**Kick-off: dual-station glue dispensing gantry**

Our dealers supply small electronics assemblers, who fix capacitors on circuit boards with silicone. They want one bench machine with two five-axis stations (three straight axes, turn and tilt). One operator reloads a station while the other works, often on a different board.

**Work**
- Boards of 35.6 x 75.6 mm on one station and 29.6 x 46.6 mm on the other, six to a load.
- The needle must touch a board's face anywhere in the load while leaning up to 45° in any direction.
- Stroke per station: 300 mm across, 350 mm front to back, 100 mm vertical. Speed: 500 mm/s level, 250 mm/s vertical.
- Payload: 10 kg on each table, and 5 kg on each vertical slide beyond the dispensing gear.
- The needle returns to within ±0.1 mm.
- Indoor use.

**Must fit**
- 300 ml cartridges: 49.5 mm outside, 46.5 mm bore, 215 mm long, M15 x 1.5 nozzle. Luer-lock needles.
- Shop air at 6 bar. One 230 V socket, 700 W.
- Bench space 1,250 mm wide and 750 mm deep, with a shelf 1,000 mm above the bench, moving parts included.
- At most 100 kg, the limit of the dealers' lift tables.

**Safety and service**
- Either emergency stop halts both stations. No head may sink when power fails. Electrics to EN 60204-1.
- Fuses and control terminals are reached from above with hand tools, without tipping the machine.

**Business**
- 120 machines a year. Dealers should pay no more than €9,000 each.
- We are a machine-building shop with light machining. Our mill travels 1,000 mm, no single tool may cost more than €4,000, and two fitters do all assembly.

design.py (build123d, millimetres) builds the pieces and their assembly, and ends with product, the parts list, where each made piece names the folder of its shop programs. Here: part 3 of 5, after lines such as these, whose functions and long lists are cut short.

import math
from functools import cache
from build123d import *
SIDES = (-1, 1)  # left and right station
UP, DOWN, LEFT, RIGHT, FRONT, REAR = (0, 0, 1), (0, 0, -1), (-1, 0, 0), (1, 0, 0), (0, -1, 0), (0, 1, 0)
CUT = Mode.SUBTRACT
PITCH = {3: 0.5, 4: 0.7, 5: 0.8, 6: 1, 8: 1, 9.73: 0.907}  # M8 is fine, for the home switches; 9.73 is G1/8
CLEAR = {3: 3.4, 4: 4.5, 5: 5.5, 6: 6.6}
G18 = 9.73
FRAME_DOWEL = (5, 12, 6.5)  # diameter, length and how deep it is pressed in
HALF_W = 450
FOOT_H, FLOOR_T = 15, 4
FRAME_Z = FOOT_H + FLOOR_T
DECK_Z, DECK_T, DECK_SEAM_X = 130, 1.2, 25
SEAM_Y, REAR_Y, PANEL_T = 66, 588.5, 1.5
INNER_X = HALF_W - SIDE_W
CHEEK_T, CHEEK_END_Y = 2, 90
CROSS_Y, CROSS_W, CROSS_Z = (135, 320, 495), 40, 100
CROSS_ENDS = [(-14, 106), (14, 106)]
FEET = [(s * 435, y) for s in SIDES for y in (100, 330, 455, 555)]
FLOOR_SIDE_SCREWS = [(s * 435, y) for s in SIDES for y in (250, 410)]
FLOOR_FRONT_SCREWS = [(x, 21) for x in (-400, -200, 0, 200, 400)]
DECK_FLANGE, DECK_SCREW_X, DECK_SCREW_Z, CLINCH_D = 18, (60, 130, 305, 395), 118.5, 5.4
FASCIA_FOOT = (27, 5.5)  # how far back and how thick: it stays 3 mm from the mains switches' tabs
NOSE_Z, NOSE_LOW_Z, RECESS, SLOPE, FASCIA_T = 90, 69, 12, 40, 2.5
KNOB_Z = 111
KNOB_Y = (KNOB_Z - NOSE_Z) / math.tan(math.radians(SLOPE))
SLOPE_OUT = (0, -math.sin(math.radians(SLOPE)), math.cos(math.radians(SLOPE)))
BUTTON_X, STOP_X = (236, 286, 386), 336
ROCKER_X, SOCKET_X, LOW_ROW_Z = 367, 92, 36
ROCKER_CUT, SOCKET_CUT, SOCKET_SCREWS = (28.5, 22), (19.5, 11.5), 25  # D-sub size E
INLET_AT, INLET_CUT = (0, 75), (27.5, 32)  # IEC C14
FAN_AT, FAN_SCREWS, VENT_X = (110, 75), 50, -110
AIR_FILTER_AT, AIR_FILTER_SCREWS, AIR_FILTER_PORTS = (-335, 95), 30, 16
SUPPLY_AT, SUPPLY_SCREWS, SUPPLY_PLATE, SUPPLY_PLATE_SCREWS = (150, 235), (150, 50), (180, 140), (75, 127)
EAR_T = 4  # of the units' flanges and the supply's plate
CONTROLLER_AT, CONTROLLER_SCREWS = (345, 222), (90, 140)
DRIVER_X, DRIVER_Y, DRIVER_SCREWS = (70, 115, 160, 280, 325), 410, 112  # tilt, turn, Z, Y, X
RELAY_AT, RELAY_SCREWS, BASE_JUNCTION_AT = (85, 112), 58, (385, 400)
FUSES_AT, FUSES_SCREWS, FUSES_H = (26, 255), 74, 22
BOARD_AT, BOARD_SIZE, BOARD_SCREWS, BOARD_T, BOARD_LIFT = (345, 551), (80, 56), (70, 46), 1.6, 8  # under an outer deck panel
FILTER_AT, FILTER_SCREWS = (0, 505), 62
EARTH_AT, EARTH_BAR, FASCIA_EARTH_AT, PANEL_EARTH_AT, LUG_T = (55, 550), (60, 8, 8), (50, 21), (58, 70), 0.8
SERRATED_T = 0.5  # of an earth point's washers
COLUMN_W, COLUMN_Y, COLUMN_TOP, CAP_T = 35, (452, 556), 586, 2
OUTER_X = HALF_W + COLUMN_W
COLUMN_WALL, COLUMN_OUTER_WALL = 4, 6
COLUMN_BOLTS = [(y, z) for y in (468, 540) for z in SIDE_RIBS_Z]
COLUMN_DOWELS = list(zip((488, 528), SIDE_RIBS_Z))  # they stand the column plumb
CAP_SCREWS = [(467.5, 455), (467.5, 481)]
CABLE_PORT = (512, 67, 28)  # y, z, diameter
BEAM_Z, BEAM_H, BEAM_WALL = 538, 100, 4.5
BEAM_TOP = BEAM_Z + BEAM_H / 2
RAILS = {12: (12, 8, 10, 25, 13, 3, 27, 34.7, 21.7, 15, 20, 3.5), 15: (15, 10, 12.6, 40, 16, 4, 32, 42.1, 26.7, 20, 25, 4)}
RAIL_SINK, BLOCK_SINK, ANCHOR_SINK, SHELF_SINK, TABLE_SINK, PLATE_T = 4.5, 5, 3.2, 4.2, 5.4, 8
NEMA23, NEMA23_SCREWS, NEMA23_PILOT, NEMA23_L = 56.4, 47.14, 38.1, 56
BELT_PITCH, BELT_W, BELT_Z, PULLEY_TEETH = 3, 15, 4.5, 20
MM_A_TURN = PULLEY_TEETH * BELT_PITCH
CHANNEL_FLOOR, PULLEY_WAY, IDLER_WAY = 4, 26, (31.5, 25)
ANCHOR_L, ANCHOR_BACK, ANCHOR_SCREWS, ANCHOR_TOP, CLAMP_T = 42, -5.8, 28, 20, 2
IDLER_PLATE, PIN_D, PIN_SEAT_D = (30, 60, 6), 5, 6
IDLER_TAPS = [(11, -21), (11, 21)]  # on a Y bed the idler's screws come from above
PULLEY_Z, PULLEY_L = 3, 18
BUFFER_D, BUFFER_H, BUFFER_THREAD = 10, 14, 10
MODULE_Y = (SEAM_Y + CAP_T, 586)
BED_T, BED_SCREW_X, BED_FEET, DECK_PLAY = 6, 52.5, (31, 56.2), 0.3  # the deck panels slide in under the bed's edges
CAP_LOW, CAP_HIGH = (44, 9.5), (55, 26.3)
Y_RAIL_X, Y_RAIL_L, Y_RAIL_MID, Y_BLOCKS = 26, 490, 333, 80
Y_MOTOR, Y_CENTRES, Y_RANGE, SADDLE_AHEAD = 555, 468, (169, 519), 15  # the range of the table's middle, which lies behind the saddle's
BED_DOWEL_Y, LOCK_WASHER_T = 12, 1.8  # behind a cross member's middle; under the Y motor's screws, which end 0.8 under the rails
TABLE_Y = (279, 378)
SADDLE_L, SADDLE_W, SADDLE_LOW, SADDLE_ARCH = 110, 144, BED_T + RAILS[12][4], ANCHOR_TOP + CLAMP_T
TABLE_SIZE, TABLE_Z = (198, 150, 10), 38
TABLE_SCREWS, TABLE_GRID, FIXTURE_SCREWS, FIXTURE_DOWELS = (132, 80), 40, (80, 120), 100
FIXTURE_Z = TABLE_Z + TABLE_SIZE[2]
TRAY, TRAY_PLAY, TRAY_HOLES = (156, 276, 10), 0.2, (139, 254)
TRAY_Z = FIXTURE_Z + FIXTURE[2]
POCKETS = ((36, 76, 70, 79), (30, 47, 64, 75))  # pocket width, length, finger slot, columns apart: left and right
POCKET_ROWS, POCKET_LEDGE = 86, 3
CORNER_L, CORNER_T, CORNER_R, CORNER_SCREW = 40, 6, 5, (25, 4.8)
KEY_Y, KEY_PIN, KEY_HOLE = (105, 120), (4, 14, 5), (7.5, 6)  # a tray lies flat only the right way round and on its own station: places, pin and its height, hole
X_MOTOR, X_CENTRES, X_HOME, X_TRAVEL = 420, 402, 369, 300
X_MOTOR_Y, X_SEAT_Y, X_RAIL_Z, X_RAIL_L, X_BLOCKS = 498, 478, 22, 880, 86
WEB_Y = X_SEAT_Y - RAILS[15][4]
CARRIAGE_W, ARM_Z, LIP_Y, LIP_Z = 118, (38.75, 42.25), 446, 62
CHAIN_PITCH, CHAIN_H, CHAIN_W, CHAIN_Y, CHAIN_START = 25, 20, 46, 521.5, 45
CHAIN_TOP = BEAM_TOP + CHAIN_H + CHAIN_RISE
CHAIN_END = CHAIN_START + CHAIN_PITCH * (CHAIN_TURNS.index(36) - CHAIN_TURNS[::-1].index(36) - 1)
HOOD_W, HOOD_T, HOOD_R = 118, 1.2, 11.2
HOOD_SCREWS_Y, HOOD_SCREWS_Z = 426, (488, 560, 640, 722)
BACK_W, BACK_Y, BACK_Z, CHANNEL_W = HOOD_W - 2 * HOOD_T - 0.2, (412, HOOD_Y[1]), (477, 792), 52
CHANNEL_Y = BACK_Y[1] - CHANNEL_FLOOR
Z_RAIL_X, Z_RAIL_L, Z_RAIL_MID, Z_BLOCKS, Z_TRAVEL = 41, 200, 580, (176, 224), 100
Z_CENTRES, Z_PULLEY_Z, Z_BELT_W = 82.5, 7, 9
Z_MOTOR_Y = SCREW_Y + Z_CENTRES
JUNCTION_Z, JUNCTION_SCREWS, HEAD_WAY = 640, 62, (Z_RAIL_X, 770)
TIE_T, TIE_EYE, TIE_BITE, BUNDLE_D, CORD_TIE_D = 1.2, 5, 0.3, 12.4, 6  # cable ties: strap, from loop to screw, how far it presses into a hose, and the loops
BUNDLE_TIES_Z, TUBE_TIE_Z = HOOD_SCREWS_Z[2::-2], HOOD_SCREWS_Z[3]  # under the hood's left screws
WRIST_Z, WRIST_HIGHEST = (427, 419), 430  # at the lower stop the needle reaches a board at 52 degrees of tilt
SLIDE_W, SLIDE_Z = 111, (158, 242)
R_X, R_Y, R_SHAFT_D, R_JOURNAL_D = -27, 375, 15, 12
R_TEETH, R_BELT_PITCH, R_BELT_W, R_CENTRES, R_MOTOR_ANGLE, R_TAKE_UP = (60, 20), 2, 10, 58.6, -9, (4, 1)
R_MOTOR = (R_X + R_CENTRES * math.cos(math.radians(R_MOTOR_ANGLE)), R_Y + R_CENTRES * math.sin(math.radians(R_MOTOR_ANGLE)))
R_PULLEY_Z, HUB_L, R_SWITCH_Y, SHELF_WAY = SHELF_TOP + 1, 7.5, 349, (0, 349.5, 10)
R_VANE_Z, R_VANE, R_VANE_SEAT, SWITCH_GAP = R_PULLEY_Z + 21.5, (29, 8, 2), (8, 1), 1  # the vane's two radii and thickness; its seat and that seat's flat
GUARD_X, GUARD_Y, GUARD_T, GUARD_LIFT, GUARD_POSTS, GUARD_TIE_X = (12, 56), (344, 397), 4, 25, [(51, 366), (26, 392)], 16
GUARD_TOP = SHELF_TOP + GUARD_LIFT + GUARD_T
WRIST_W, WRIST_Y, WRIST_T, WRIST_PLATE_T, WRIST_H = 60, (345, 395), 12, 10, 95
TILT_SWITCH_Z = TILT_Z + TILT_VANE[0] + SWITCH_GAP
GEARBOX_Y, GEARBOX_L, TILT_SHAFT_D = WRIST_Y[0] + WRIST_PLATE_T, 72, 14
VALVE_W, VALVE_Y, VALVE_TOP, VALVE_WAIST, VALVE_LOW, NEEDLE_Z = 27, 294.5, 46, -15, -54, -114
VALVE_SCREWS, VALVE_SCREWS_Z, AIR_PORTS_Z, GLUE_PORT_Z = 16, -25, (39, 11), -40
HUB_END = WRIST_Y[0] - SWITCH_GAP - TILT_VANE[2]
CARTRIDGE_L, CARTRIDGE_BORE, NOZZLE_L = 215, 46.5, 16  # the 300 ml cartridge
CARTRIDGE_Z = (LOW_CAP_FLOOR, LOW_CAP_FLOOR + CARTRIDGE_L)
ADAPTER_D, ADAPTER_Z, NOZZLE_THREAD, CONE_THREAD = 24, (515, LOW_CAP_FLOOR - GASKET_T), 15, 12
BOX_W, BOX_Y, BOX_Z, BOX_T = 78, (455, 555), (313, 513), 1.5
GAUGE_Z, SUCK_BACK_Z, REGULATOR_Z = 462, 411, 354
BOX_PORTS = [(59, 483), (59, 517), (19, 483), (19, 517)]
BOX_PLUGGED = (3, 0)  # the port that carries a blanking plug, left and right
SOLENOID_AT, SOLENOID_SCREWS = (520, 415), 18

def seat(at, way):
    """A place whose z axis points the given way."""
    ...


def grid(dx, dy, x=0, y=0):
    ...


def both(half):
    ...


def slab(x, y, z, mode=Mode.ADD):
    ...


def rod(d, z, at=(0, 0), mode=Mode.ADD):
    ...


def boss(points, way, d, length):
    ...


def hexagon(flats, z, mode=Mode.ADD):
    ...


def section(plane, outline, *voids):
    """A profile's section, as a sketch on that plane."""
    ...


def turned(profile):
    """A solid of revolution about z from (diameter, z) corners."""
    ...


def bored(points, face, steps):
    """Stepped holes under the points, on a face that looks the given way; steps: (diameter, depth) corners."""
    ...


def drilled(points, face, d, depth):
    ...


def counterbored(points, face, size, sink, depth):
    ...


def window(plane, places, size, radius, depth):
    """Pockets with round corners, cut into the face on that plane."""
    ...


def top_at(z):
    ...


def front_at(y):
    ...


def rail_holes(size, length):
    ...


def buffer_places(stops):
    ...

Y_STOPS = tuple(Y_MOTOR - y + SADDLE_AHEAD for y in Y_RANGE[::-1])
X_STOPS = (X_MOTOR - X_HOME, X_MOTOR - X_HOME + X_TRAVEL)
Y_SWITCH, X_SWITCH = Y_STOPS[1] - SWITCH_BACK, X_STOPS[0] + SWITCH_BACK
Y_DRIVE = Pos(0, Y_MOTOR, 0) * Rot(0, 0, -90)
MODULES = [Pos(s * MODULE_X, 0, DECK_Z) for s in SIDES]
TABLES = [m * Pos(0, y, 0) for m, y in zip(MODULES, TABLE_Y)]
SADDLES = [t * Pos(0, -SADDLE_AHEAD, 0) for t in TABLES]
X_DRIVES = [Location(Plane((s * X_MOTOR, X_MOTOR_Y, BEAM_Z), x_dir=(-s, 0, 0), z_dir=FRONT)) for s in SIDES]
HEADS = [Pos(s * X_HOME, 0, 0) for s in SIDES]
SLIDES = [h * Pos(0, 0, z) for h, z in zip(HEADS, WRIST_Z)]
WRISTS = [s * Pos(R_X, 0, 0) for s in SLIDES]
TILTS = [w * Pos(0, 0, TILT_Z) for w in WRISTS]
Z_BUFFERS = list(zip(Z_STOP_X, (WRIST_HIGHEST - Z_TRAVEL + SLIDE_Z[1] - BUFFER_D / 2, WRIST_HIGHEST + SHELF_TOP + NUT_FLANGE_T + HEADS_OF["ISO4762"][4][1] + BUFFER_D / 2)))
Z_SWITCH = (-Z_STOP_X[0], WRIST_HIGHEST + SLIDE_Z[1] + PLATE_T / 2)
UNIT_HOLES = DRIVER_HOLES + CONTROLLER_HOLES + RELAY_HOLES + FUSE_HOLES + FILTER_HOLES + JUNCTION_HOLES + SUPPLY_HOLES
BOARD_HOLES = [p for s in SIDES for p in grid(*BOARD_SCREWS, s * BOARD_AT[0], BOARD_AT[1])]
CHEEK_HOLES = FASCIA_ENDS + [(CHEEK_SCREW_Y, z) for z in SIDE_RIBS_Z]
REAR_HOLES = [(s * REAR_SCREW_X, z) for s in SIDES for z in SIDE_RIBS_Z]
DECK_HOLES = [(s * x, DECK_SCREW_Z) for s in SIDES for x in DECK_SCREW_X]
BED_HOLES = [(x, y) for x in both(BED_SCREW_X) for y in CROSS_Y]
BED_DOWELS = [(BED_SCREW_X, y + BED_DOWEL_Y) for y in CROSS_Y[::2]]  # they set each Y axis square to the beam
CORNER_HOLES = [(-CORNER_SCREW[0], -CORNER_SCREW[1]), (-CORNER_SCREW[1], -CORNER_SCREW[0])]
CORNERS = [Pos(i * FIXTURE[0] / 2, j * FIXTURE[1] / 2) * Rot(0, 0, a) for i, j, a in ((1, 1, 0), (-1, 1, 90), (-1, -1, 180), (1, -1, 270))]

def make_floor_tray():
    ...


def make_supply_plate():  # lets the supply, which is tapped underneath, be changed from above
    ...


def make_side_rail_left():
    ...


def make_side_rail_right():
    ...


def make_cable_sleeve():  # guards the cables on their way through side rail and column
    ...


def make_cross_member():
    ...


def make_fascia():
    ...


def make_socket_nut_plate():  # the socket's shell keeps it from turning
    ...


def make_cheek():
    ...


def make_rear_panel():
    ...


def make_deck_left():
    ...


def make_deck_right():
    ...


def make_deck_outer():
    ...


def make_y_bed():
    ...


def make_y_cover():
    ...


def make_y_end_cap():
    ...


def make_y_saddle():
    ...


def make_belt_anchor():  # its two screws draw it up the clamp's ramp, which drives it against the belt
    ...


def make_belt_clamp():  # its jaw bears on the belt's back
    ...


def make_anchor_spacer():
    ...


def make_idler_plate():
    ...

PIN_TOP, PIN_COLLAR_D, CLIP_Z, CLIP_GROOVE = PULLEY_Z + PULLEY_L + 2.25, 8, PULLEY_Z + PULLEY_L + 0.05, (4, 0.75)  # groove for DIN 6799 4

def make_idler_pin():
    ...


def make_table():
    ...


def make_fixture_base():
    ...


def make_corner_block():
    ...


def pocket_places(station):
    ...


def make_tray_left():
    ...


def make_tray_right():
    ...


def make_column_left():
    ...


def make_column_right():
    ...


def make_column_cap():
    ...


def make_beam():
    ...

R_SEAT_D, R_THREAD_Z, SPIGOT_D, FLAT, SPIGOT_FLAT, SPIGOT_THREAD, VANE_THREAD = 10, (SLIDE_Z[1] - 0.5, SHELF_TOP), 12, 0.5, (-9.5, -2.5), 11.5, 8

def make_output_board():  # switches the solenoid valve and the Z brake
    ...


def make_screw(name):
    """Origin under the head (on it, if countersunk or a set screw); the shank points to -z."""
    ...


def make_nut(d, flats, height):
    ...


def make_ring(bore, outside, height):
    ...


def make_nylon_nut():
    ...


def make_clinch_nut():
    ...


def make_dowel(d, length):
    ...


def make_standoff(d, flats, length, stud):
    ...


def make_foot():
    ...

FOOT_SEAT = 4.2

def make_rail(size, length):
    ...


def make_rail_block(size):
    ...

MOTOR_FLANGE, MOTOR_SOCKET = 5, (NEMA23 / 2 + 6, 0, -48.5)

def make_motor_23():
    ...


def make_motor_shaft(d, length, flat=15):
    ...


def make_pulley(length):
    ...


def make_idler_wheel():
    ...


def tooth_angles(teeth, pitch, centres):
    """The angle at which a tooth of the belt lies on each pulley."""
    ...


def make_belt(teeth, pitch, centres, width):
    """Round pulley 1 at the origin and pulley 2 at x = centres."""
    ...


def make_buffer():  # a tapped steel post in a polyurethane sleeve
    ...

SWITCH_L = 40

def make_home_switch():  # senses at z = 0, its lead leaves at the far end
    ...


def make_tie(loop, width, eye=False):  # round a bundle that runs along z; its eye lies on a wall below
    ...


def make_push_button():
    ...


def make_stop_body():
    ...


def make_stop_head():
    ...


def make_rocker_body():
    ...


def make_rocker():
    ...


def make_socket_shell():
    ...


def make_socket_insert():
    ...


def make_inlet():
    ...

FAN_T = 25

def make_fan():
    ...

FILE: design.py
def make_air_filter():  # on the rear panel's outside; two outlets pass through the panel
    with BuildPart() as unit:
        slab(both(21), (0, 40), (-26, 12))
        rod(32, (-72, -26), at=(0, 20))
        boss([(x, 0, -18) for x in both(AIR_FILTER_PORTS / 2)], FRONT, 11.5, 14)
        boss([(-21, 20, -4)], LEFT, 13, 20)  # supply plug
        drilled([(x, 0, 0) for x in both(AIR_FILTER_SCREWS / 2)], FRONT, 4, 10)
    return unit.part


def make_supply():
    with BuildPart() as supply:
        slab(both(107.5), both(57.5), (0, 30))
        slab((90.5, 107.5), both(57.5), (12, 30), CUT)
        slab((93, 105), both(43), (12, 25))  # nine screw terminals
        drilled([(-45, 0, 30)], UP, 56, 3)  # fan
        window(top_at(30), [(10 * k, 0) for k in range(1, 8)], (4, 80), 1.9, 1)
        drilled([(x, y, 0) for x, y in grid(*SUPPLY_SCREWS)], DOWN, 4, 5)
    return supply.part


def flanged_unit(flange, body, height, holes, terminals):
    with BuildPart() as unit:
        slab(both(flange[0] / 2), both(flange[1] / 2), (0, EAR_T))
        slab(both(body[0] / 2), both(body[1] / 2), (0, height))
        for terminal in terminals:
            slab(*terminal)
        drilled([(x, y, EAR_T) for x, y in holes], UP, CLEAR[3], EAR_T)
    return unit.part


def make_driver():  # plug-in terminals at both ends, cooling fins on one side
    fins = [((-17, -11), both(51), (z, z + 2)) for z in range(10, 75, 9)]
    return flanged_unit((34, 120), (22, 102), 75.5, [(0, y) for y in both(DRIVER_SCREWS / 2)], [((6, 17), both(59), (22, 72)), *fins])


def make_controller():
    return flanged_unit((110, 150), (110, 128), 22, grid(*CONTROLLER_SCREWS), [((-52, -42), both(60), (22, 31)), ((42, 52), both(60), (22, 31)), (both(35), (-62, -52), (22, 31)), (both(35), (52, 62), (22, 31))])


def make_relay():
    return flanged_unit((68, 32), (48, 32), 35, [(x, 0) for x in both(RELAY_SCREWS / 2)], [(both(20), both(12), (35, 40))])


def make_fuse_block():  # three blade fuses, pulled from above
    return flanged_unit((12, 84), (24, 62), FUSES_H, [(0, y) for y in both(FUSES_SCREWS / 2)], [((-9, -5), (y - 5.5, y + 5.5), (FUSES_H, FUSES_H + 8)) for y in (-16, 0, 16)])


def make_mains_filter():
    return flanged_unit((72, 20), (50, 45), 24, [(x, 0) for x in both(FILTER_SCREWS / 2)], [(both(18), (11, 19), (24, 28)), (both(18), (-19, -11), (24, 28))])


JUNCTION = (50, 24, 20)


def make_junction():
    return flanged_unit((70, 12), JUNCTION[:2], JUNCTION[2], [(x, 0) for x in both(JUNCTION_SCREWS / 2)], [])


def make_earth_lug():
    with BuildPart() as lug:
        rod(8, (0, LUG_T))
        slab((-16, -3), both(2), (0, LUG_T))
        slab((-16, -8), both(2), (0, 4))
        rod(4.3, (0, LUG_T), mode=CUT)
    return lug.part


def make_serrated_washer():
    with BuildPart() as washer:
        add(make_ring(4.3, 8, SERRATED_T))
        with PolarLocations(4, 11):
            Box(1.8, 0.5, 2, mode=CUT)
    return washer.part


EARTH_WAYS = (-25, -17, -9, 9, 17, 25)


def make_earth_bar():
    length, width, height = EARTH_BAR
    with BuildPart() as bar:
        slab(both(length / 2), both(width / 2), (0, height))
        rod(4.3, (0, height), mode=CUT)
        drilled([(x, 0, height) for x in EARTH_WAYS], UP, 2.2, 5)
    return bar.part


def make_snap_bush(hole, bore, wall):  # its flange lies on z = 0, its barb behind the wall
    return turned([(bore + 1, 1.5), (hole + 3, 1.5), (hole + 3, 0), (hole - 0.1, 0), (hole - 0.1, -wall), (hole + 0.9, -wall), (hole - 0.6, -wall - 2), (bore, -wall - 2), (bore, 1)])


def make_gauge_case():
    return turned([(38, 2), (38, 7), (43, 7), (46, 4), (46, 0), (40, 0), (40, -18), (12, -18), (12, -28), (0, -28), (0, -3), (2, -3), (2, 2)])


def make_gauge_dial():
    with BuildPart() as dial:
        rod(38, (2, 3))
        rod(2.5, (2, 3), mode=CUT)
        with Locations((0, 0, 3)), PolarLocations(15.5, 11, -45, 270, endpoint=True):
            Box(4, 0.7, 1, mode=CUT)
    return dial.part


def make_gauge_pointer():
    with BuildPart() as pointer:
        extrude(section(top_at(3.6), [(-5, -1.1), (15, -0.3), (15, 0.3), (-5, 1.1)]), amount=0.5, dir=UP)
        rod(4.5, (3.3, 4.5))
        rod(2, (-3, 3.3))
    return pointer.part


def fluted(d, z, flutes):
    with BuildPart() as knob:
        rod(d, z)
        chamfer(knob.edges().group_by(Axis.Z)[-1], d / 15)
        with Locations((0, 0, z[1])), PolarLocations(d / 2, flutes):
            Cylinder(d / 24, 1.4 * (z[1] - z[0]), mode=CUT)
    return knob.part


def make_regulator():  # z out of the panel, y up; push-in ports above, below and behind
    with BuildPart() as unit:
        slab(both(19), both(19), (-40, -BOX_T))
        rod(30, (-BOX_T, 8))
        add(fluted(28, (8, 32), 12))
    return unit.part


def make_suck_back():
    with BuildPart() as unit:
        slab(both(8), both(8), (-26, -BOX_T))
        rod(12, (-BOX_T, 4))
        add(fluted(11.5, (4, 10), 8))
    return unit.part


def make_solenoid():  # z off the wall, x along the spool, outlets up (y)
    with BuildPart() as unit:
        slab(both(22), both(13), (0, 18))
        slab((22, 30), both(9), (1, 17))
        slab((-48, -22), both(11), (1, 17))  # coil
        boss([(x, 13, 9) for x in (-14, 14)], REAR, 10, 12)
        boss([(0, -13, 9)], FRONT, 10, 12)
        drilled([(x, 0, 18) for x in both(SOLENOID_SCREWS / 2)], UP, 3.3, 18)
    return unit.part


UNION_H, UNION_LOW, COLLAR_SLEEVE = 13, -20, (9, 5)


def make_bulkhead_union(tube):
    with BuildPart() as union:
        hexagon(14, (0, 6))
        rod(12, (UNION_LOW, UNION_H))
        rod(tube, (UNION_LOW, UNION_H), mode=CUT)
        rod(COLLAR_SLEEVE[0], (UNION_H - COLLAR_SLEEVE[1], UNION_H), mode=CUT)
    return union.part


def make_collar(tube):
    d, length = COLLAR_SLEEVE
    return turned([(tube, -length), (d, -length), (d, 0), (12, 0), (12, 2.5), (tube, 2.5)])


def make_blanking_plug():
    return turned([(0, 1.2), (13, 1.2), (15, 0), (12, 0), (12, -BOX_T), (13, -BOX_T), (11, -5), (0, -5)])


FITTING_H = 12


def make_push_in_fitting():
    with BuildPart() as fitting:
        hexagon(13, (0, 5))
        rod(11.8, (5, FITTING_H))
        rod(G18, (-6, 0))
        bored([(0, 0, FITTING_H)], UP, [(COLLAR_SLEEVE[0], 0), COLLAR_SLEEVE, (6, COLLAR_SLEEVE[1]), (6, 14.5), (4.5, 14.5), (4.5, FITTING_H + 6)])
    return fitting.part


NIPPLE_H = 12


def make_hose_nipple():
    with BuildPart() as nipple:
        hexagon(12, (0, 3))
        rod(10, (3, 4))
        hexagon(12, (4, NIPPLE_H))
        rod(G18, (-6, 0))
        bored([(0, 0, NIPPLE_H)], UP, [(8, 0), (8, 6), (5, 6), (5, NIPPLE_H + 6)])
    return nipple.part


SHUT_OFF_L, TUBE_STOP = 48, 12


def make_shut_off_body():
    with BuildPart() as body:
        slab(both(11), both(9), (-11, 12))
        chamfer(body.edges().filter_by(Axis.Z), 2)
        boss([(-SHUT_OFF_L / 2, 0, 0)], RIGHT, 13, SHUT_OFF_L)
        for s in SIDES:  # each tube is pushed in to its stop
            bored([(s * SHUT_OFF_L / 2, 0, 0)], (s, 0, 0), [(6, 0), (6, TUBE_STOP), (3.5, TUBE_STOP), (3.5, SHUT_OFF_L / 2)])
        drilled([(x, -9, -7.5) for x in both(6.5)], FRONT, 3.3, 18)
        window(front_at(-9), [(0, 3.5)], (13, 10), 1.5, 1.2)
    return body.part


def make_shut_off_knob():
    with BuildPart() as knob:
        rod(16, (12, 19))
        slab(both(8), both(2.5), (19, 29))
    return knob.part


def make_cartridge():  # 300 ml, with an M15 x 1.5 nozzle
    z0, z1 = CARTRIDGE_Z
    return turned([(11, z0 - NOZZLE_L), (NOZZLE_THREAD, z0 - NOZZLE_L), (NOZZLE_THREAD, z0), (49.5, z0), (49.5, z1), (CARTRIDGE_BORE, z1), (CARTRIDGE_BORE, z0 + 2), (11, z0 + 2)])


def make_plunger():
    return turned([(0, 0), (CARTRIDGE_BORE, 0), (CARTRIDGE_BORE, 24), (44, 24), (44, 2), (0, 2)])


def make_o_ring(bore, cord):
    with BuildPart() as ring:
        Torus((bore + cord) / 2, cord / 2)
    return ring.part

def make_valve_cylinder():
    half = VALVE_W / 2
    with BuildPart() as cylinder:
        slab(both(half), both(half), (VALVE_WAIST, VALVE_TOP))
        chamfer(cylinder.edges().filter_by(Axis.Z), 1.5)
        for z in (VALVE_WAIST + 8, VALVE_TOP - 12):  # joints of the cap and the middle body
            slab(both(half), both(half), (z, z + 0.4), CUT)
            slab(both(half - 1), both(half - 1), (z, z + 0.4))
        drilled([(half, 0, z) for z in AIR_PORTS_Z], RIGHT, 5, 6)
        drilled([(0, 0, VALVE_TOP)], UP, 6, 9)
    return cylinder.part


LUER_Z = (-97, -90)


def make_valve_body():
    half = VALVE_W / 2
    with BuildPart() as body:
        slab(both(half), both(half), (VALVE_LOW, VALVE_WAIST))
        chamfer(body.edges().filter_by(Axis.Z), 1)
        add(turned([(0, VALVE_LOW), (15, VALVE_LOW), (15, -71), (10, -72), (10, -75), (12, -76), (12, -81), (10, -82), (12, -83), (12, -88), (10, LUER_Z[1]), (4, LUER_Z[1]), (4, LUER_Z[0]), (0, LUER_Z[0])]))
        rod(2.5, (LUER_Z[0], GLUE_PORT_Z + 3), mode=CUT)
        bored([(half, 0, GLUE_PORT_Z)], RIGHT, [(G18, 0), (G18, 7), (4, 7), (4, half + 1)])
        counterbored([(x, -half, VALVE_SCREWS_Z) for x in both(VALVE_SCREWS / 2)], FRONT, 3, 0.5, VALVE_W)
    return body.part


def make_valve_knob():
    with BuildPart() as knob:
        rod(6, (-8, 10))
        rod(15, (0, 4))
        add(fluted(10.5, (10, 20), 12))
    return knob.part


def make_needle():  # Luer-lock hub
    z = LUER_Z[1] - 0.5
    return turned([(4, z), (6.5, z), (5.5, LUER_Z[0] - 1), (2.2, LUER_Z[0] - 5), (1.8, NEEDLE_Z), (1.2, NEEDLE_Z), (1.2, LUER_Z[0] - 1), (4, LUER_Z[0] - 0.5)])


def make_elbow(thread, size, out, reach, hose):
    """Thread to -z; the hose leaves along x, out above the seat."""
    with BuildPart() as elbow:
        rod(thread, (-4 if thread < 6 else -6, 0))
        hexagon(size - 1.5, (0, out - size / 2))
        slab(both(size / 2), both(size / 2), (out - size / 2, out + size / 2))
        chamfer(elbow.edges().group_by(Axis.Z)[-1], 1)
        boss([(0, 0, out)], RIGHT, size - 0.6, reach)
        rod(thread / 2, (-6, out), mode=CUT)
        bored([(reach, 0, out)], RIGHT, [(hose, 0), (hose, 6), (thread / 2 - 0.4, 6), (thread / 2 - 0.4, reach)])
    return elbow.part


AIR_ELBOW, GLUE_ELBOW = (5, 8, 12, 14, 4), (G18, 13, 15, 18, 8)


def make_workpiece(station):
    w, n = POCKETS[station][0] - 0.4, POCKETS[station][1] - 0.4
    with BuildPart() as board:
        with BuildSketch():
            RectangleRounded(w, n, 3)
        extrude(amount=1.6)
        slab(both(w / 2 - 1), (n / 2 - 24, n / 2 - 4), (1.6, 8))
        boss([(x, n / 2 - 27, 14) for x in both(7)], REAR, 12.5, 25)  # the capacitors that get glued
        slab(both(w / 2 - 3), (3 - n / 2, 9 - n / 2), (1.6, 7))
    return board.part


# The parts list fills as the copies are placed

PIECES, PLACES = {}, {}
ALU, PROFILE, SHEET_ALU, STEEL, PHENOLIC = "aluminium 6061-T6", "aluminium 6063-T6", "aluminium 5052-H32", "steel DC01", "phenolic laminate"
WHITE, SILVER, ORANGE = "#dfe2e0 paint", "#b4b5b3 paint", "#c8621e plastic"
SATIN, BLACK, BRUSHED = "#d9dcdb anodised aluminium", "#1c1c22 anodised aluminium", "#d2d4d3 stainless steel"


def listed(name, part, places, entry):
    PIECES[name], PLACES[name] = entry, list(places)
    return [place * part for place in PLACES[name]]


def made(name, part, places, material, finish, **more):
    return listed(name, part, places, {"folder": name.lower().replace(" ", "_"), "material": material, "finish": finish, **more})


def unit(name, part, places, sold_as, material, finish, grams, *threads, **more):
    return listed(name, part, places, {"bought": sold_as, "material": material, "finish": finish, "grams": grams, **({"threads": list(threads)} if threads else {}), **more})


def standard(name, part, places, sold_as):
    return listed(name, part, places, {"bought": sold_as})


def screws(name, sold_as, places):
    return listed(name, make_screw(sold_as), places, {"bought": sold_as, "finish": "zinc steel"})


def thread(male, d, start, end, pitch=None):
    return {"male": male, "d": d, "pitch": pitch or PITCH[d], "from": list(start), "to": list(end)}


def axial(male, d, z0, z1, pitch=None):
    return thread(male, d, (0, 0, z0), (0, 0, z1), pitch)


def sockets(d, points, z0, z1):
    return [thread(False, d, (x, y, z0), (x, y, z1)) for x, y in points]


def each(frames, *places):
    return [frame * place for frame in frames for place in places]


def seats(points, way):
    return [seat(p, way) for p in points]


def level(points, z, way=UP):
    return seats([(x, y, z) for x, y in points], way)


def upright(points, y, way):
    return seats([(x, y, z) for x, z in points], way)


def facing(at, way, x_dir=RIGHT):
    return Location(Plane(at, x_dir=x_dir, z_dir=way))


HERE = [Pos(0, 0, 0)]
DRIVES = each(MODULES, Y_DRIVE) + X_DRIVES  # Y left, Y right, X left, X right
CENTRES = (Y_CENTRES, Y_CENTRES, X_CENTRES, X_CENTRES)
STOPS = (Y_STOPS, Y_STOPS, X_STOPS, X_STOPS)
CLAMP_AT = (*[Y_MOTOR - y + SADDLE_AHEAD for y in TABLE_Y], X_STOPS[0], X_STOPS[0])
ANCHORS = [d * Pos(x, 0, 0) for d, x in zip(DRIVES, CLAMP_AT)]
IDLERS = [d * Pos(x, 0, 0) for d, x in zip(DRIVES, CENTRES)]
EQUAL = (PULLEY_TEETH, PULLEY_TEETH)
MESHED = Rot(0, 0, tooth_angles(EQUAL, BELT_PITCH, Y_CENTRES)[0])
Z_DRIVES = each(HEADS, Pos(0, Z_MOTOR_Y, BACK_Z[1]) * Rot(0, 0, -90))
Z_MESHED = [Pos(x, 0, 0) * Rot(0, 0, a) for x, a in zip((0, Z_CENTRES), tooth_angles(EQUAL, BELT_PITCH, Z_CENTRES))]
Z_PULLEY_L = Z_BELT_W + 3
R_DRIVES = each(SLIDES, Pos(R_X, R_Y, R_PULLEY_Z) * Rot(0, 0, R_MOTOR_ANGLE))
R_MESHED = tooth_angles(R_TEETH, R_BELT_PITCH, R_CENTRES)
R_SHAFTS = each(WRISTS, Pos(0, R_Y, 0))
R_WHEELS = each(R_SHAFTS, Pos(0, 0, R_PULLEY_Z) * Rot(0, 0, -90))
R_MOTORS = each(SLIDES, Pos(*R_MOTOR, SLIDE_Z[1]))
R_PINIONS = each(R_MOTORS, Pos(0, 0, R_PULLEY_Z - SLIDE_Z[1]))
GEARBOXES = each(TILTS, facing((0, GEARBOX_Y, 0), FRONT))
VALVES = each(TILTS, Pos(0, VALVE_Y, 0))
FIXTURES = each(TABLES, Pos(0, 0, FIXTURE_Z))
TRAYS = each(TABLES, Pos(0, 0, TRAY_Z))
BUTTONS = [facing((s * x, KNOB_Y, KNOB_Z), SLOPE_OUT) for s in SIDES for x in BUTTON_X]
STOP_BUTTONS = [facing((s * STOP_X, KNOB_Y, KNOB_Z), SLOPE_OUT) for s in SIDES]
ROCKERS = [facing((s * ROCKER_X, RECESS, LOW_ROW_Z), FRONT, (-s, 0, 0)) for s in SIDES]
PENDANTS = [facing((s * SOCKET_X, RECESS, LOW_ROW_Z), FRONT) for s in SIDES]
FAN = facing((FAN_AT[0], REAR_Y, FAN_AT[1]), FRONT)
EARTH_LANDS = [Pos(*FASCIA_EARTH_AT, FRAME_Z + FASCIA_FOOT[1]), facing((PANEL_EARTH_AT[0], REAR_Y, PANEL_EARTH_AT[1]), FRONT)]  # masked, 12 across on both faces
EARTH_LUGS = each(EARTH_LANDS, Pos(0, 0, SERRATED_T))
EARTH_NUTS = [Pos(*EARTH_AT, FRAME_Z + EARTH_BAR[2]), *each(EARTH_LUGS, Pos(0, 0, LUG_T))]
PANEL_EARTH = upright([PANEL_EARTH_AT], REAR_Y + PANEL_T, REAR)
DECK_SEATS = upright(DECK_HOLES, REAR_Y + PANEL_T + DECK_T, REAR)
ON_WASHER = Pos(0, 0, SERRATED_T)
BOX_X = OUTER_X + BOX_W / 2
GAUGES, SUCK_BACKS, REGULATORS = ([facing((s * BOX_X, BOX_Y[0], z), FRONT) for s in SIDES] for z in (GAUGE_Z, SUCK_BACK_Z, REGULATOR_Z))
SOLENOIDS = [facing((s * (OUTER_X + BOX_T), *SOLENOID_AT), (s, 0, 0), (0, s, 0)) * Rot(0, 180 * (s < 0), 0) * Pos(0, 0, -18 * (s < 0)) for s in SIDES]
PORTS = [[(s * (OUTER_X + x), y, BOX_Z[1]) for x, y in BOX_PORTS] for s in SIDES]
USED_PORTS = [sorted((p for k, p in enumerate(ports) if k != plugged), key=lambda p: abs(p[0]) + p[1]) for ports, plugged in zip(PORTS, BOX_PLUGGED)]  # valve open, valve shut, cartridge
UNIONS = [Pos(*p) for ports in USED_PORTS for p in ports]
LINE_UNIONS, FEED_UNIONS = [Pos(*p) for ports in USED_PORTS for p in ports[:2]], UNIONS[2::3]
CHAINS = [Pos(0, CHAIN_Y, 0) * Rot(0, 0, 90 - 90 * s) for s in SIDES]
SHUT_OFFS = [HEADS[0] * Pos(-70, 340, 833) * Rot(0, 0, -55) * Rot(0, -22, 0) * Rot(22, 0, 0), HEADS[1] * Pos(-58, 335, 841) * Rot(0, 0, -25) * Rot(0, -28, 0)]
AIR_ELBOWS = [v * facing((VALVE_W / 2, 0, z), RIGHT, (0, -math.cos(a), math.sin(a))) for v, a in zip(VALVES, (-0.5, -0.2)) for z in AIR_PORTS_Z]
GLUE_ELBOWS = each(VALVES, facing((VALVE_W / 2, 0, GLUE_PORT_Z), RIGHT, UP))
SWITCHES = ([d * facing((x, 0, CHANNEL_FLOOR), DOWN) for d, x in zip(DRIVES, (Y_SWITCH, Y_SWITCH, X_SWITCH, X_SWITCH))], each(HEADS, facing((Z_SWITCH[0], CHANNEL_Y, Z_SWITCH[1]), REAR)),
            each(SLIDES, facing((R_X, R_SWITCH_Y, R_VANE_Z - SWITCH_GAP), DOWN)), each(WRISTS, Pos(0, WRIST_Y[0], TILT_SWITCH_Z)))
R_VANES, TILT_VANES = each(R_SHAFTS, Pos(0, 0, R_VANE_Z) * Rot(0, 0, 180)), each(TILTS, facing((0, HUB_END, 0), REAR))
FENDERS = [h * seat((-s * CARRIAGE_W / 2, WEB_Y - PLATE_T / 2, BEAM_Z), (-s, 0, 0)) for h, s in zip(HEADS, SIDES)]
BESIDE_HOOD = lambda z, loop: facing((-HOOD_W / 2 - TIE_T - loop / 2, HOOD_SCREWS_Y - TIE_EYE - loop / 2, z), UP, REAR)
BUNDLE_TIES, TUBE_TIES = each(HEADS, *[BESIDE_HOOD(z, BUNDLE_D) for z in BUNDLE_TIES_Z]), each(HEADS, BESIDE_HOOD(TUBE_TIE_Z, CORD_TIE_D))
CORD_TIES = each(SLIDES, facing((GUARD_TIE_X, SHELF_WAY[1], GUARD_TOP + TIE_T + CORD_TIE_D / 2), RIGHT, REAR))
HOSE_WAYS = [[facing(at, way, Vector(*over).cross(Vector(*way))) for at, way, over in places] for places in (  # where glue hose and air tubes run together; the tubes lie toward `over`
    (((-252, 255, 451), (-0.35, -0.8, 0.5), UP), ((-286, 234, 458), (-0.95, -0.3, -0.1), UP), ((-325, 226, 442), (-0.8, -0.2, -0.55), UP), ((-362, 219, 408), (-0.55, 0.05, -0.8), LEFT), ((-371, 240, 377), (0.2, 0.85, -0.5), LEFT)),
    (((479, 308, 376), (0.85, -0.05, -0.52), (0, 1, 0.4)), ((534, 278, 337), (0.2, -0.95, -0.25), (1, 0, 1)), ((498, 244, 341), (-0.95, -0.2, 0.25), UP), ((430, 242, 367), (-0.93, 0.25, 0.25), UP)))]
HOSE_TIES = [HOSE_WAYS[0][::2], HOSE_WAYS[1][::3]]
AXIS_POSTS = [d * Pos(x, 0, CHANNEL_FLOOR) for d, stops in zip(DRIVES, STOPS) for x in buffer_places(stops)]
Z_POSTS = each(HEADS, *upright(Z_BUFFERS, CHANNEL_Y, FRONT))
FLIP = Rot(180, 0, 0)
CHAIN_ENDS = each(CHAINS, Pos(CHAIN_START, 0, BEAM_TOP + CHAIN_H / 2), Pos(CHAIN_END, 0, CHAIN_TOP - CHAIN_H / 2) * FLIP)


def on_floor(at):
    return [Pos(s * at[0], at[1], FRAME_Z) for s in SIDES]


def block_places(size, frames, along, across):
    return each(frames, *[Pos(a, b, 0) for b in both(across) for a in along])


def rail_screw_places(size, length, rails):
    return each(rails, *[Pos(x, 0, RAILS[size][1] - RAIL_SINK) for x in rail_holes(size, length)])


def block_screw_places(size, blocks):
    return each(blocks, *[Pos(x, y, RAILS[size][4] + PLATE_T - BLOCK_SINK) for x, y in grid(*RAILS[size][9:11])])


SUPPLIES = [place * Rot(0, 0, 90 - 90 * s) for place, s in zip(on_floor(SUPPLY_AT), SIDES)]  # both turn their terminals to the middle
Y_BEDS = each(MODULES, Pos(0, 0, BED_T) * Rot(0, 0, 90))  # x along the rails, z off their seats
X_BED = facing((0, X_SEAT_Y, BEAM_Z), FRONT)
Z_BEDS = each(HEADS, facing((0, BACK_Y[0], 0), FRONT, UP))
Y_RAILS, X_RAILS, Z_RAILS = block_places(12, Y_BEDS, [Y_RAIL_MID], Y_RAIL_X), block_places(15, [X_BED], [0], X_RAIL_Z), block_places(12, Z_BEDS, [Z_RAIL_MID], Z_RAIL_X)
Y_RUNNERS = block_places(12, [b * Pos(y - SADDLE_AHEAD, 0, 0) for b, y in zip(Y_BEDS, TABLE_Y)], both(Y_BLOCKS / 2), Y_RAIL_X)
X_RUNNERS = block_places(15, [h * X_BED for h in HEADS], both(X_BLOCKS / 2), X_RAIL_Z)
Z_RUNNERS = block_places(12, [b * Pos(z, 0, 0) for b, z in zip(Z_BEDS, WRIST_Z)], Z_BLOCKS, Z_RAIL_X)

MOTOR_23 = "NEMA stepper motor 23, 56 x 56, D shaft 8, 1.2 N m, 2.8 A"
MOTOR_Z = MOTOR_23 + ", with spring-applied brake 0.5 N m, 24 V 7 W"
MOTOR_17 = "NEMA stepper motor 17, 42 x 40, 0.42 N m, 1.7 A, with planetary gearbox 5:1, 10 arcmin, D shaft 8"
MOTOR_TILT = "NEMA stepper motor 23, 1.2 N m, 2.8 A, with planetary gearbox 10:1, D shaft 14"
GUIDE_Y, GUIDE_X, GUIDE_Z = (f"profile rail and carriage miniature {size}, standard, {length} long" for size, length in ((12, Y_RAIL_L), (15, X_RAIL_L), (12, Z_RAIL_L)))
IDLER = "toothed idler HTD 3M, 20 teeth, 15 mm belt, on two sealed ball bearings, bore 5"
BALL_SCREW = "ball screw and nut 12 x 10, thread 236 long, 3.9 kN"
AXIS_BELT = "timing belt round-tooth 3 mm, 15 wide, steel cord, endless, {} long"
HOME_SWITCH = "inductive proximity switch M8 x 1, flush, 2 mm on all metals, 24 V, NPN"
STOP_POST = "stop post 10 x 14, steel, tapped M4, with polyurethane sleeve"
STOP_BUTTON = "emergency stop LA16, 30 mm mushroom, twist release, 2 NC, solder tags"
BUTTON = "stainless push button GQ22, flat head, momentary, 1 NO, 5 A"
ROCKER = "mains rocker switch KCD4 with neon lamp, 2-pole, 16 A, 230 V"
SOCKET = "D-sub socket, 9 poles, for the teach pendant"
GAUGE = "panel pressure gauge 40, 0 to 10 bar, push-in 4"
REGULATOR = "pneumatic pressure-reducing valve for a panel, 0.5 to 7 bar, push-in: inlet with through port, outlet, gauge port"
SUCK_BACK = "panel needle valve, push-in 4"
UNION = "push-in bulkhead union, {} mm tube, M12 x 1"
SHUT_OFF = "hand shut-off valve 3/2, push-in 6"
VALVE = "suck-back dispensing valve 27 x 27, double acting, 4 to 6 bar, Luer-lock outlet"
FITTING = "one-touch air fitting PC6-01, G1/8, 6 mm tube"
SNAP_BUSH = "snap-in cable bushing for a {} mm hole"
SERRATED = "serrated lock washer M4, DIN 6798 A"
EYE_TIE = "cable tie 3.6 x 100, nylon, with screw eye M3"
FRAME_PIN = "ISO2338 {}x{}".format(*FRAME_DOWEL)
CARTRIDGE = "cartridge 300 ml with plunger, filled with silicone"

if __name__ == "__main__":
    belt_name = lambda centres: AXIS_BELT.format(2 * centres + MM_A_TURN)
    switch_holes = lambda places, z0, z1: [thread(False, 8, *[tuple((p * Pos(0, 0, z)).position) for z in (z0, z1)]) for p in places]
    block_threads = lambda size: sockets(3, grid(*RAILS[size][9:11]), RAILS[size][4], RAILS[size][4] - RAILS[size][11])
    pulley_thread = lambda length: thread(False, 3, (4, 0, length / 2), (8, 0, length / 2))
    switch, switch_thread, switch_nut = make_home_switch(), axial(True, 8, 0, SWITCH_L - 5), make_nut(8, 13, 4)
    buffer, buffer_thread, junction, collar = make_buffer(), axial(False, 4, 0, BUFFER_THREAD), make_junction(), make_collar(6)
    frame_dowel, pressed_in, serrated, cord_tie = make_dowel(*FRAME_DOWEL[:2]), Pos(0, 0, -FRAME_DOWEL[2]), make_serrated_washer(), make_tie(CORD_TIE_D, 3.6, eye=True)
    motor_screws = lambda drives, z: each(drives, *level(grid(NEMA23_SCREWS, NEMA23_SCREWS), z, DOWN))
    assembly = Compound(children=[
        # Base
        *made("Floor tray", make_floor_tray(), HERE, SHEET_ALU, "aluminium"),  # Floor tray
        *made("Side rail left", make_side_rail_left(), HERE, PROFILE, SATIN),  # Side rail left
        *made("Side rail right", make_side_rail_right(), HERE, PROFILE, SATIN),  # Side rail right
        *made("Cable sleeve", make_cable_sleeve(), [seat((s * INNER_X, *CABLE_PORT[:2]), (-s, 0, 0)) for s in SIDES], "acetal (POM)", "black plastic"),  # Cable sleeve
        *screws("Floor screw", "ISO7380 M4x10", level(FLOOR_SIDE_SCREWS, FOOT_H, DOWN)),  # Floor screw
        *unit("Foot", make_foot(), [Pos(x, y, FOOT_H) for x, y in FEET], "rubber foot 30 x 15, screw hole M5, 21 kg", "rubber", "black rubber", 12),  # Foot
        *screws("Foot screw", "ISO4762 M5x16", level(FEET, FOOT_H - FOOT_SEAT, DOWN)),  # Foot screw
        *made("Cross member", make_cross_member(), [Pos(0, y, 0) for y in CROSS_Y], PROFILE, "aluminium"),  # Cross member
        *screws("Cross member screw", "ISO4762 M5x16", [seat((s * (INNER_X + 4), y + dy, z), (s, 0, 0)) for s in SIDES for y in CROSS_Y for dy, z in CROSS_ENDS]),  # Cross member screw
        *made("Fascia", make_fascia(), HERE, PROFILE, WHITE),  # Fascia
        *screws("Fascia screw", "ISO7380 M4x10", level(FLOOR_FRONT_SCREWS, FOOT_H, DOWN)),  # Fascia screw
        *made("Cheek", make_cheek(), [Pos(-HALF_W - CHEEK_T, 0, 0), Pos(HALF_W, 0, 0)], SHEET_ALU, WHITE),  # Cheek
        *screws("Cheek screw", "ISO7380 M4x10", [seat((s * (HALF_W + CHEEK_T), y, z), (s, 0, 0)) for s in SIDES for y, z in CHEEK_HOLES]),  # Cheek screw
        *made("Rear panel", make_rear_panel(), HERE, STEEL, WHITE),  # Rear panel
        *screws("Rear panel screw", "ISO7380 M4x10", upright(REAR_HOLES, REAR_Y + PANEL_T, REAR)),  # Rear panel screw
        *made("Deck left", make_deck_left(), HERE, "stainless steel 304", BRUSHED),  # Deck left
        *made("Deck right", make_deck_right(), HERE, "stainless steel 304", BRUSHED),  # Deck right
        *made("Deck outer", make_deck_outer(), [Pos(-sum(DECK_SCREW_X[2:]), 0, 0), *HERE], "stainless steel 304", BRUSHED),  # Deck outer
        *standard("Deck nut", make_clinch_nut(), upright(DECK_HOLES, REAR_Y, FRONT), "CLINCH M4"),  # Deck nut
        *unit("Deck washer", serrated, DECK_SEATS, SERRATED, "stainless steel 304", "stainless steel", 0.15),  # Deck washer
        *screws("Deck screw", "ISO7380 M4x6", each(DECK_SEATS, ON_WASHER)),  # Deck screw
        # Controls
        *unit("Push button", make_push_button(), BUTTONS, BUTTON, "stainless steel 304", "stainless steel", 28, axial(True, 22, -16, 0, 1)),  # Push button
        *unit("Push button nut", make_nut(22, 25, 3), each(BUTTONS, Pos(0, 0, -FASCIA_T) * FLIP), BUTTON, "brass", "nickel", 4, axial(False, 22, 0, 3, 1)),  # Push button nut
        *unit("Stop button", make_stop_body(), STOP_BUTTONS, STOP_BUTTON, "PA6", "#e8b020 plastic", 10, axial(True, 16, -9.5, 0, 1)),  # Stop button
        *unit("Stop button head", make_stop_head(), STOP_BUTTONS, STOP_BUTTON, "PA6", "#c81428 plastic", 6),  # Stop button head
        *unit("Stop button nut", make_nut(16, 19, 4), each(STOP_BUTTONS, Pos(0, 0, -FASCIA_T) * FLIP), STOP_BUTTON, "PA6", "grey plastic", 1.5, axial(False, 16, 0, 4, 1)),  # Stop button nut
        *unit("Power switch", make_rocker_body(), ROCKERS, ROCKER, "PA6", "black plastic", 12),  # Power switch
        *unit("Power switch rocker", make_rocker(), ROCKERS, ROCKER, "PC", "#a01420 plastic", 2),  # Power switch rocker
        *unit("Pendant socket", make_socket_shell(), PENDANTS, SOCKET, "steel", "nickel", 6),  # Pendant socket
        *unit("Pendant socket insert", make_socket_insert(), PENDANTS, SOCKET, "PBT-GF30", "#2050b0 plastic", 1),  # Pendant socket insert
        *unit("Socket jack screw", make_standoff(3, 4.75, 5, 8), each(PENDANTS, *[Pos(x, 0, 1) for x in both(SOCKET_SCREWS / 2)]), "D-sub jack screw M3 x 8", "brass", "nickel", 1, axial(True, 3, -8, 0)),  # Socket jack screw
        *made("Socket nut plate", make_socket_nut_plate(), each(PENDANTS, Pos(0, 0, -FASCIA_T) * FLIP), SHEET_ALU, "aluminium"),  # Socket nut plate
        # Electrics
        *unit("Mains inlet", make_inlet(), [facing((INLET_AT[0], REAR_Y + PANEL_T, INLET_AT[1]), REAR, LEFT)], "IEC appliance inlet C14, 10 A, with fuse T5A, snap-in, 1.5 mm panel", "PA6", "black plastic", 18),  # Mains inlet
        *unit("Fan", make_fan(), [FAN], "cooling fan 6025, 24 V 2.4 W, ball bearing", "PBT-GF30", "black plastic", 55),  # Fan
        *screws("Fan screw", "ISO7045 M4x35", upright(grid(FAN_SCREWS, FAN_SCREWS, *FAN_AT), REAR_Y + PANEL_T, REAR)),  # Fan screw
        *standard("Fan nut", make_nylon_nut(), upright(grid(FAN_SCREWS, FAN_SCREWS, *FAN_AT), REAR_Y - FAN_T, FRONT), "ISO10511 M4"),  # Fan nut
        *unit("Air filter", make_air_filter(), [Pos(AIR_FILTER_AT[0], REAR_Y + PANEL_T, AIR_FILTER_AT[1])], "compressed-air filter 5 micron, two push-in outlets 6, 10 bar", "aluminium", "dark grey paint", 160,
              *[thread(False, 4, (x, 0, 0), (x, 10, 0)) for x in both(AIR_FILTER_SCREWS / 2)]),  # Air filter
        *screws("Air filter screw", "ISO7380 M4x10", upright([(AIR_FILTER_AT[0] + x, AIR_FILTER_AT[1]) for x in both(AIR_FILTER_SCREWS / 2)], REAR_Y, FRONT)),  # Air filter screw
        *made("Supply plate", make_supply_plate(), SUPPLIES, SHEET_ALU, "aluminium"),  # Supply plate
        *unit("Power supply", make_supply(), each(SUPPLIES, Pos(0, 0, EAR_T) * Rot(0, 0, 180)), "enclosed power supply 24 V 350 W, 14.6 A, 215 x 115 x 30", "aluminium", "aluminium", 760, *sockets(4, grid(*SUPPLY_SCREWS), 0, 5)),  # Power supply
        *screws("Power supply screw", "ISO10642 M4x8", each(SUPPLIES, *level(grid(*SUPPLY_SCREWS), 0, DOWN))),  # Power supply screw
        *unit("Stepper driver", make_driver(), [on_floor((x, DRIVER_Y))[k] for k in (0, 1) for x in DRIVER_X], "microstepping driver 24 V, 4.2 A peak", "aluminium", "black paint", 230),  # Stepper driver
        *unit("Motion controller", make_controller(), on_floor(CONTROLLER_AT), "five-axis dispensing controller 24 V 8 W, 16 inputs, 8 outputs, RS-232, RS-485", "steel", "dark grey paint", 420),  # Motion controller
        *unit("Stop relay", make_relay(), on_floor(RELAY_AT), "safety relay 24 V 3 W, guided contacts: 1 NO and 1 NC at once, 2 NO 10 A off-delayed 0.3 s", "PBT-GF30", "black plastic", 110),  # Stop relay
        *unit("Fuse block", make_fuse_block(), on_floor(FUSES_AT), "fuse block 32 V with three blade fuses: 10 A, 2 A, 1 A", "PA6", "black plastic", 45),  # Fuse block
        *unit("Mains filter", make_mains_filter(), [Pos(*FILTER_AT, FRAME_Z)], "mains filter 250 V 6 A", "steel", "nickel", 110),  # Mains filter
        *unit("Base connector", junction, each(on_floor(BASE_JUNCTION_AT), Rot(0, 0, 90)), "connector block, 24 poles, 5 A, keyed plugs", "PA6", "#3c8c50 plastic", 35),  # Base connector
        *screws("Unit screw", "ISO4762 M3x8", level(UNIT_HOLES, FRAME_Z + EAR_T)),  # Unit screw
        *unit("Earth bar", make_earth_bar(), [Pos(*EARTH_AT, FRAME_Z)], "earth bar, six terminals 2.5 mm2, hole M4", "brass", "tin", 30),  # Earth bar
        *unit("Earth lug", make_earth_lug(), EARTH_LUGS, "earth lug M4, 1.5 mm2", "copper", "tin", 1),  # Earth lug
        *screws("Earth screw", "ISO7380 M4x16", level([EARTH_AT, FASCIA_EARTH_AT], FOOT_H, DOWN)),  # Earth screw
        *screws("Panel earth screw", "ISO7045 M4x8", each(PANEL_EARTH, ON_WASHER)),  # Panel earth screw
        *unit("Earth washer", serrated, EARTH_LANDS + EARTH_NUTS + PANEL_EARTH, SERRATED, "stainless steel 304", "stainless steel", 0.15),  # Earth washer
        *standard("Earth nut", make_nut(4, 7, 3.2), each(EARTH_NUTS, ON_WASHER), "ISO4032 M4"),  # Earth nut
        *unit("Board standoff", make_standoff(3, 5.5, BOARD_LIFT, FLOOR_T), level(BOARD_HOLES, FRAME_Z), "hexagon standoff M3 x 8, male and female", "brass", "brass", 1.5, axial(True, 3, -FLOOR_T, 0), axial(False, 3, 1.5, BOARD_LIFT)),  # Board standoff
        *made("Output board", make_output_board(), [Pos(s * BOARD_AT[0], BOARD_AT[1], FRAME_Z + BOARD_LIFT) for s in SIDES], "FR4", "green plastic"),  # Output board
        *screws("Board screw", "ISO7045 M3x6", level(BOARD_HOLES, FRAME_Z + BOARD_LIFT + BOARD_T)),  # Board screw
        # Belt drives of Y and X
        *unit("Axis motor", make_motor_23(), DRIVES, MOTOR_23, "laminated steel", "black paint", 690),  # Axis motor
        *unit("Axis motor shaft", make_motor_shaft(8, 21), each(DRIVES, MESHED), MOTOR_23, "stainless steel 303", "ground steel", 10),  # Axis motor shaft
        *unit("Y motor washer", make_ring(5.4, 9, LOCK_WASHER_T), motor_screws(DRIVES[:2], -MOTOR_FLANGE), "wedge-lock washer pair M5, DIN 25201, 5.4 x 9 x 1.8", "spring steel", "zinc steel", 0.5),  # Y motor washer
        *screws("Axis motor screw", "ISO4762 M5x12", motor_screws(DRIVES[:2], -MOTOR_FLANGE - LOCK_WASHER_T) + motor_screws(X_DRIVES, -MOTOR_FLANGE)),  # Axis motor screw
        *unit("Axis pulley", make_pulley(PULLEY_L), each(DRIVES, MESHED * Pos(0, 0, PULLEY_Z)), "timing pulley HTD 3M, 20 teeth, 15 mm belt, bore 8", "aluminium 6061", "aluminium", 11, pulley_thread(PULLEY_L)),  # Axis pulley
        *screws("Axis pulley screw", "ISO4026 M3x4", each(DRIVES, MESHED * seat((8 - FLAT, 0, PULLEY_Z + PULLEY_L / 2), RIGHT))),  # Axis pulley screw
        *made("Idler plate", make_idler_plate(), IDLERS, "mild steel S235", "zinc steel"),  # Idler plate
        *made("Idler pin", make_idler_pin(), IDLERS, "alloy steel 42CrMo4", "blackened steel"),  # Idler pin
        *unit("Idler bearings", make_ring(PIN_D, 9, PULLEY_L), each(IDLERS, Pos(0, 0, PULLEY_Z)), IDLER, "bearing steel", "ground steel", 5),  # Idler bearings
        *unit("Idler wheel", make_idler_wheel(), each(IDLERS, MESHED * Pos(0, 0, PULLEY_Z)), IDLER, "aluminium 6061", "aluminium", 10),  # Idler wheel
        *standard("Idler clip", make_ring(CLIP_GROOVE[0], 9, 0.7), each(IDLERS, Pos(0, 0, CLIP_Z + 0.02)), "DIN6799 4"),  # Idler clip
        *screws("Idler screw", "ISO4762 M4x12", each(IDLERS[:2], *level(IDLER_TAPS, BED_T)) + each(IDLERS[2:], *level([(0, y) for y in both(NEMA23_SCREWS / 2)], -IDLER_PLATE[2], DOWN))),  # Idler screw
        *unit("Y belt", make_belt(EQUAL, BELT_PITCH, Y_CENTRES, BELT_W), each(DRIVES[:2], Pos(0, 0, BELT_Z)), belt_name(Y_CENTRES), "rubber", "black rubber", 36, flexible=True),  # Y belt
        *unit("X belt", make_belt(EQUAL, BELT_PITCH, X_CENTRES, BELT_W), each(X_DRIVES, Pos(0, 0, BELT_Z)), belt_name(X_CENTRES), "rubber", "black rubber", 31, flexible=True),  # X belt
        *made("Belt anchor", make_belt_anchor(), ANCHORS, ALU, "aluminium"),  # Belt anchor
        *made("Belt clamp", make_belt_clamp(), ANCHORS, ALU, "aluminium"),  # Belt clamp
        *made("Anchor spacer", make_anchor_spacer(), ANCHORS[2:], ALU, "aluminium"),  # Anchor spacer
        *unit("Axis buffer", buffer, AXIS_POSTS, STOP_POST, "steel", "black rubber", 5, buffer_thread),  # Axis buffer
        *screws("Axis buffer screw", "ISO10642 M4x12", each(AXIS_POSTS, Pos(0, 0, -CHANNEL_FLOOR) * FLIP)),  # Axis buffer screw
        *unit("Axis switch", switch, SWITCHES[0], HOME_SWITCH, "brass", "nickel", 12, switch_thread),  # Axis switch
        *standard("Axis switch nut", switch_nut, each(SWITCHES[0], Pos(0, 0, CHANNEL_FLOOR)), "ISO4035 M8x1"),  # Axis switch nut
        # Y modules, tables and fixtures
        *made("Y bed", make_y_bed(), MODULES, PROFILE, SATIN, threads=switch_holes([MODULES[0].inverse() * SWITCHES[0][0]], 0, CHANNEL_FLOOR)),  # Y bed
        *screws("Y bed screw", "ISO4762 M5x16", each(MODULES, *level(BED_HOLES, BED_T))),  # Y bed screw

        *standard("Y bed dowel", frame_dowel, each(each(MODULES, *level(BED_DOWELS, -DECK_T)), pressed_in), FRAME_PIN),  # Y bed dowel
        *unit("Y rail", make_rail(12, Y_RAIL_L), Y_RAILS, GUIDE_Y, "bearing steel", "ground steel", 318),  # Y rail
        *screws("Y rail screw", "ISO4762 M3x8", rail_screw_places(12, Y_RAIL_L, Y_RAILS)),  # Y rail screw
        *unit("Y block", make_rail_block(12), Y_RUNNERS, GUIDE_Y, "bearing steel", "ground steel", 34, *block_threads(12)),  # Y block
        *screws("Y block screw", "ISO4762 M3x6", block_screw_places(12, Y_RUNNERS)),  # Y block screw
        *made("Y saddle", make_y_saddle(), SADDLES, PROFILE, SATIN),  # Y saddle
        *screws("Y anchor screw", "ISO4762 M3x10", each(ANCHORS[:2], *level([(x, 0) for x in both(ANCHOR_SCREWS / 2)], SADDLE_LOW + PLATE_T - ANCHOR_SINK))),  # Y anchor screw
        *made("Y cover", make_y_cover(), MODULES, PROFILE, SATIN),  # Y cover
        *made("Y end cap", make_y_end_cap(), each(MODULES, Pos(0, SEAM_Y, 0), Pos(0, MODULE_Y[1], 0)), SHEET_ALU, SATIN),  # Y end cap
        *screws("Y cap screw", "ISO7045 M4x10", each(MODULES, *[seat((x, y, CAP_LOW[1]), way) for y, way in ((SEAM_Y, FRONT), (MODULE_Y[1] + CAP_T, REAR)) for x in both(CAP_LOW[0])])),  # Y cap screw
        *screws("Y cover screw", "ISO7045 M3x8", each(MODULES, *[seat((x, y, CAP_HIGH[1]), way) for y, way in ((SEAM_Y, FRONT), (MODULE_Y[1] + CAP_T, REAR)) for x in both(CAP_HIGH[0])])),  # Y cover screw
        *standard("Saddle dowel", make_dowel(4, 12), each(SADDLES, *level([(x, 0) for x in both(TABLE_SCREWS[0] / 2)], TABLE_Z - 6)), "ISO2338 4x12"),  # Saddle dowel
        *made("Table", make_table(), each(TABLES, Pos(0, 0, TABLE_Z)), ALU, SATIN),  # Table
        *screws("Table screw", "ISO4762 M5x12", each(SADDLES, *level(grid(*TABLE_SCREWS), FIXTURE_Z - TABLE_SINK))),  # Table screw
        *standard("Fixture dowel", make_dowel(6, 16), each(FIXTURES, *level([(x, 0) for x in both(FIXTURE_DOWELS / 2)], -8)), "ISO2338 6x16"),  # Fixture dowel
        *made("Fixture base", make_fixture_base(), FIXTURES, PHENOLIC, "#b04a22 plastic"),  # Fixture base
        *screws("Fixture screw", "ISO4762 M5x12", each(TRAYS, *level(grid(*FIXTURE_SCREWS), -TABLE_SINK))),  # Fixture screw
        *standard("Key pin", make_dowel(*KEY_PIN[:2]), [t * Pos(0, y, KEY_PIN[2] - KEY_PIN[1]) for t, y in zip(TRAYS, KEY_Y)], "ISO2338 4x14"),  # Key pin
        *made("Corner block", make_corner_block(), each(TRAYS, *CORNERS), PHENOLIC, "#b04a22 plastic"),  # Corner block
        *screws("Corner screw", "ISO10642 M3x12", each(each(TRAYS, *CORNERS), *level(CORNER_HOLES, CORNER_T))),  # Corner screw
        *made("Tray left", make_tray_left(), TRAYS[:1], PHENOLIC, ORANGE),  # Tray left
        *made("Tray right", make_tray_right(), TRAYS[1:], PHENOLIC, ORANGE),  # Tray right
        *unit("Workpiece left", make_workpiece(0), [TRAYS[0] * Pos(*pocket_places(0)[2], TRAY[2] - POCKET_LEDGE)], "customer's circuit board, long", "FR4", "black plastic", 22, prop=True),  # Workpiece left
        *unit("Workpiece right", make_workpiece(1), [TRAYS[1] * Pos(*pocket_places(1)[5], TRAY[2] - POCKET_LEDGE)], "customer's circuit board, short", "FR4", "black plastic", 16, prop=True),  # Workpiece right
        # Bridge
        *made("Column left", make_column_left(), HERE, PROFILE, SATIN),  # Column left
        *made("Column right", make_column_right(), HERE, PROFILE, SATIN),  # Column right
        *screws("Column bolt", "ISO4762 M6x16", [seat((s * (HALF_W + COLUMN_WALL), y, z), (s, 0, 0)) for s in SIDES for y, z in COLUMN_BOLTS]),  # Column bolt
        *standard("Column dowel", frame_dowel, each([seat((s * HALF_W, y, z), (s, 0, 0)) for s in SIDES for y, z in COLUMN_DOWELS], pressed_in), FRAME_PIN),  # Column dowel
        *made("Column cap", make_column_cap(), [Pos(s * CAP_SCREWS[0][0], 0, COLUMN_TOP) for s in SIDES], SHEET_ALU, SATIN),  # Column cap
        *screws("Column cap screw", "ISO7380 M3x8", level([(s * x, y) for s in SIDES for x, y in CAP_SCREWS], BEAM_TOP)),  # Column cap screw
        *made("Beam", make_beam(), HERE, PROFILE, SATIN, threads=switch_holes(SWITCHES[0][2:], 0, CHANNEL_FLOOR)),  # Beam
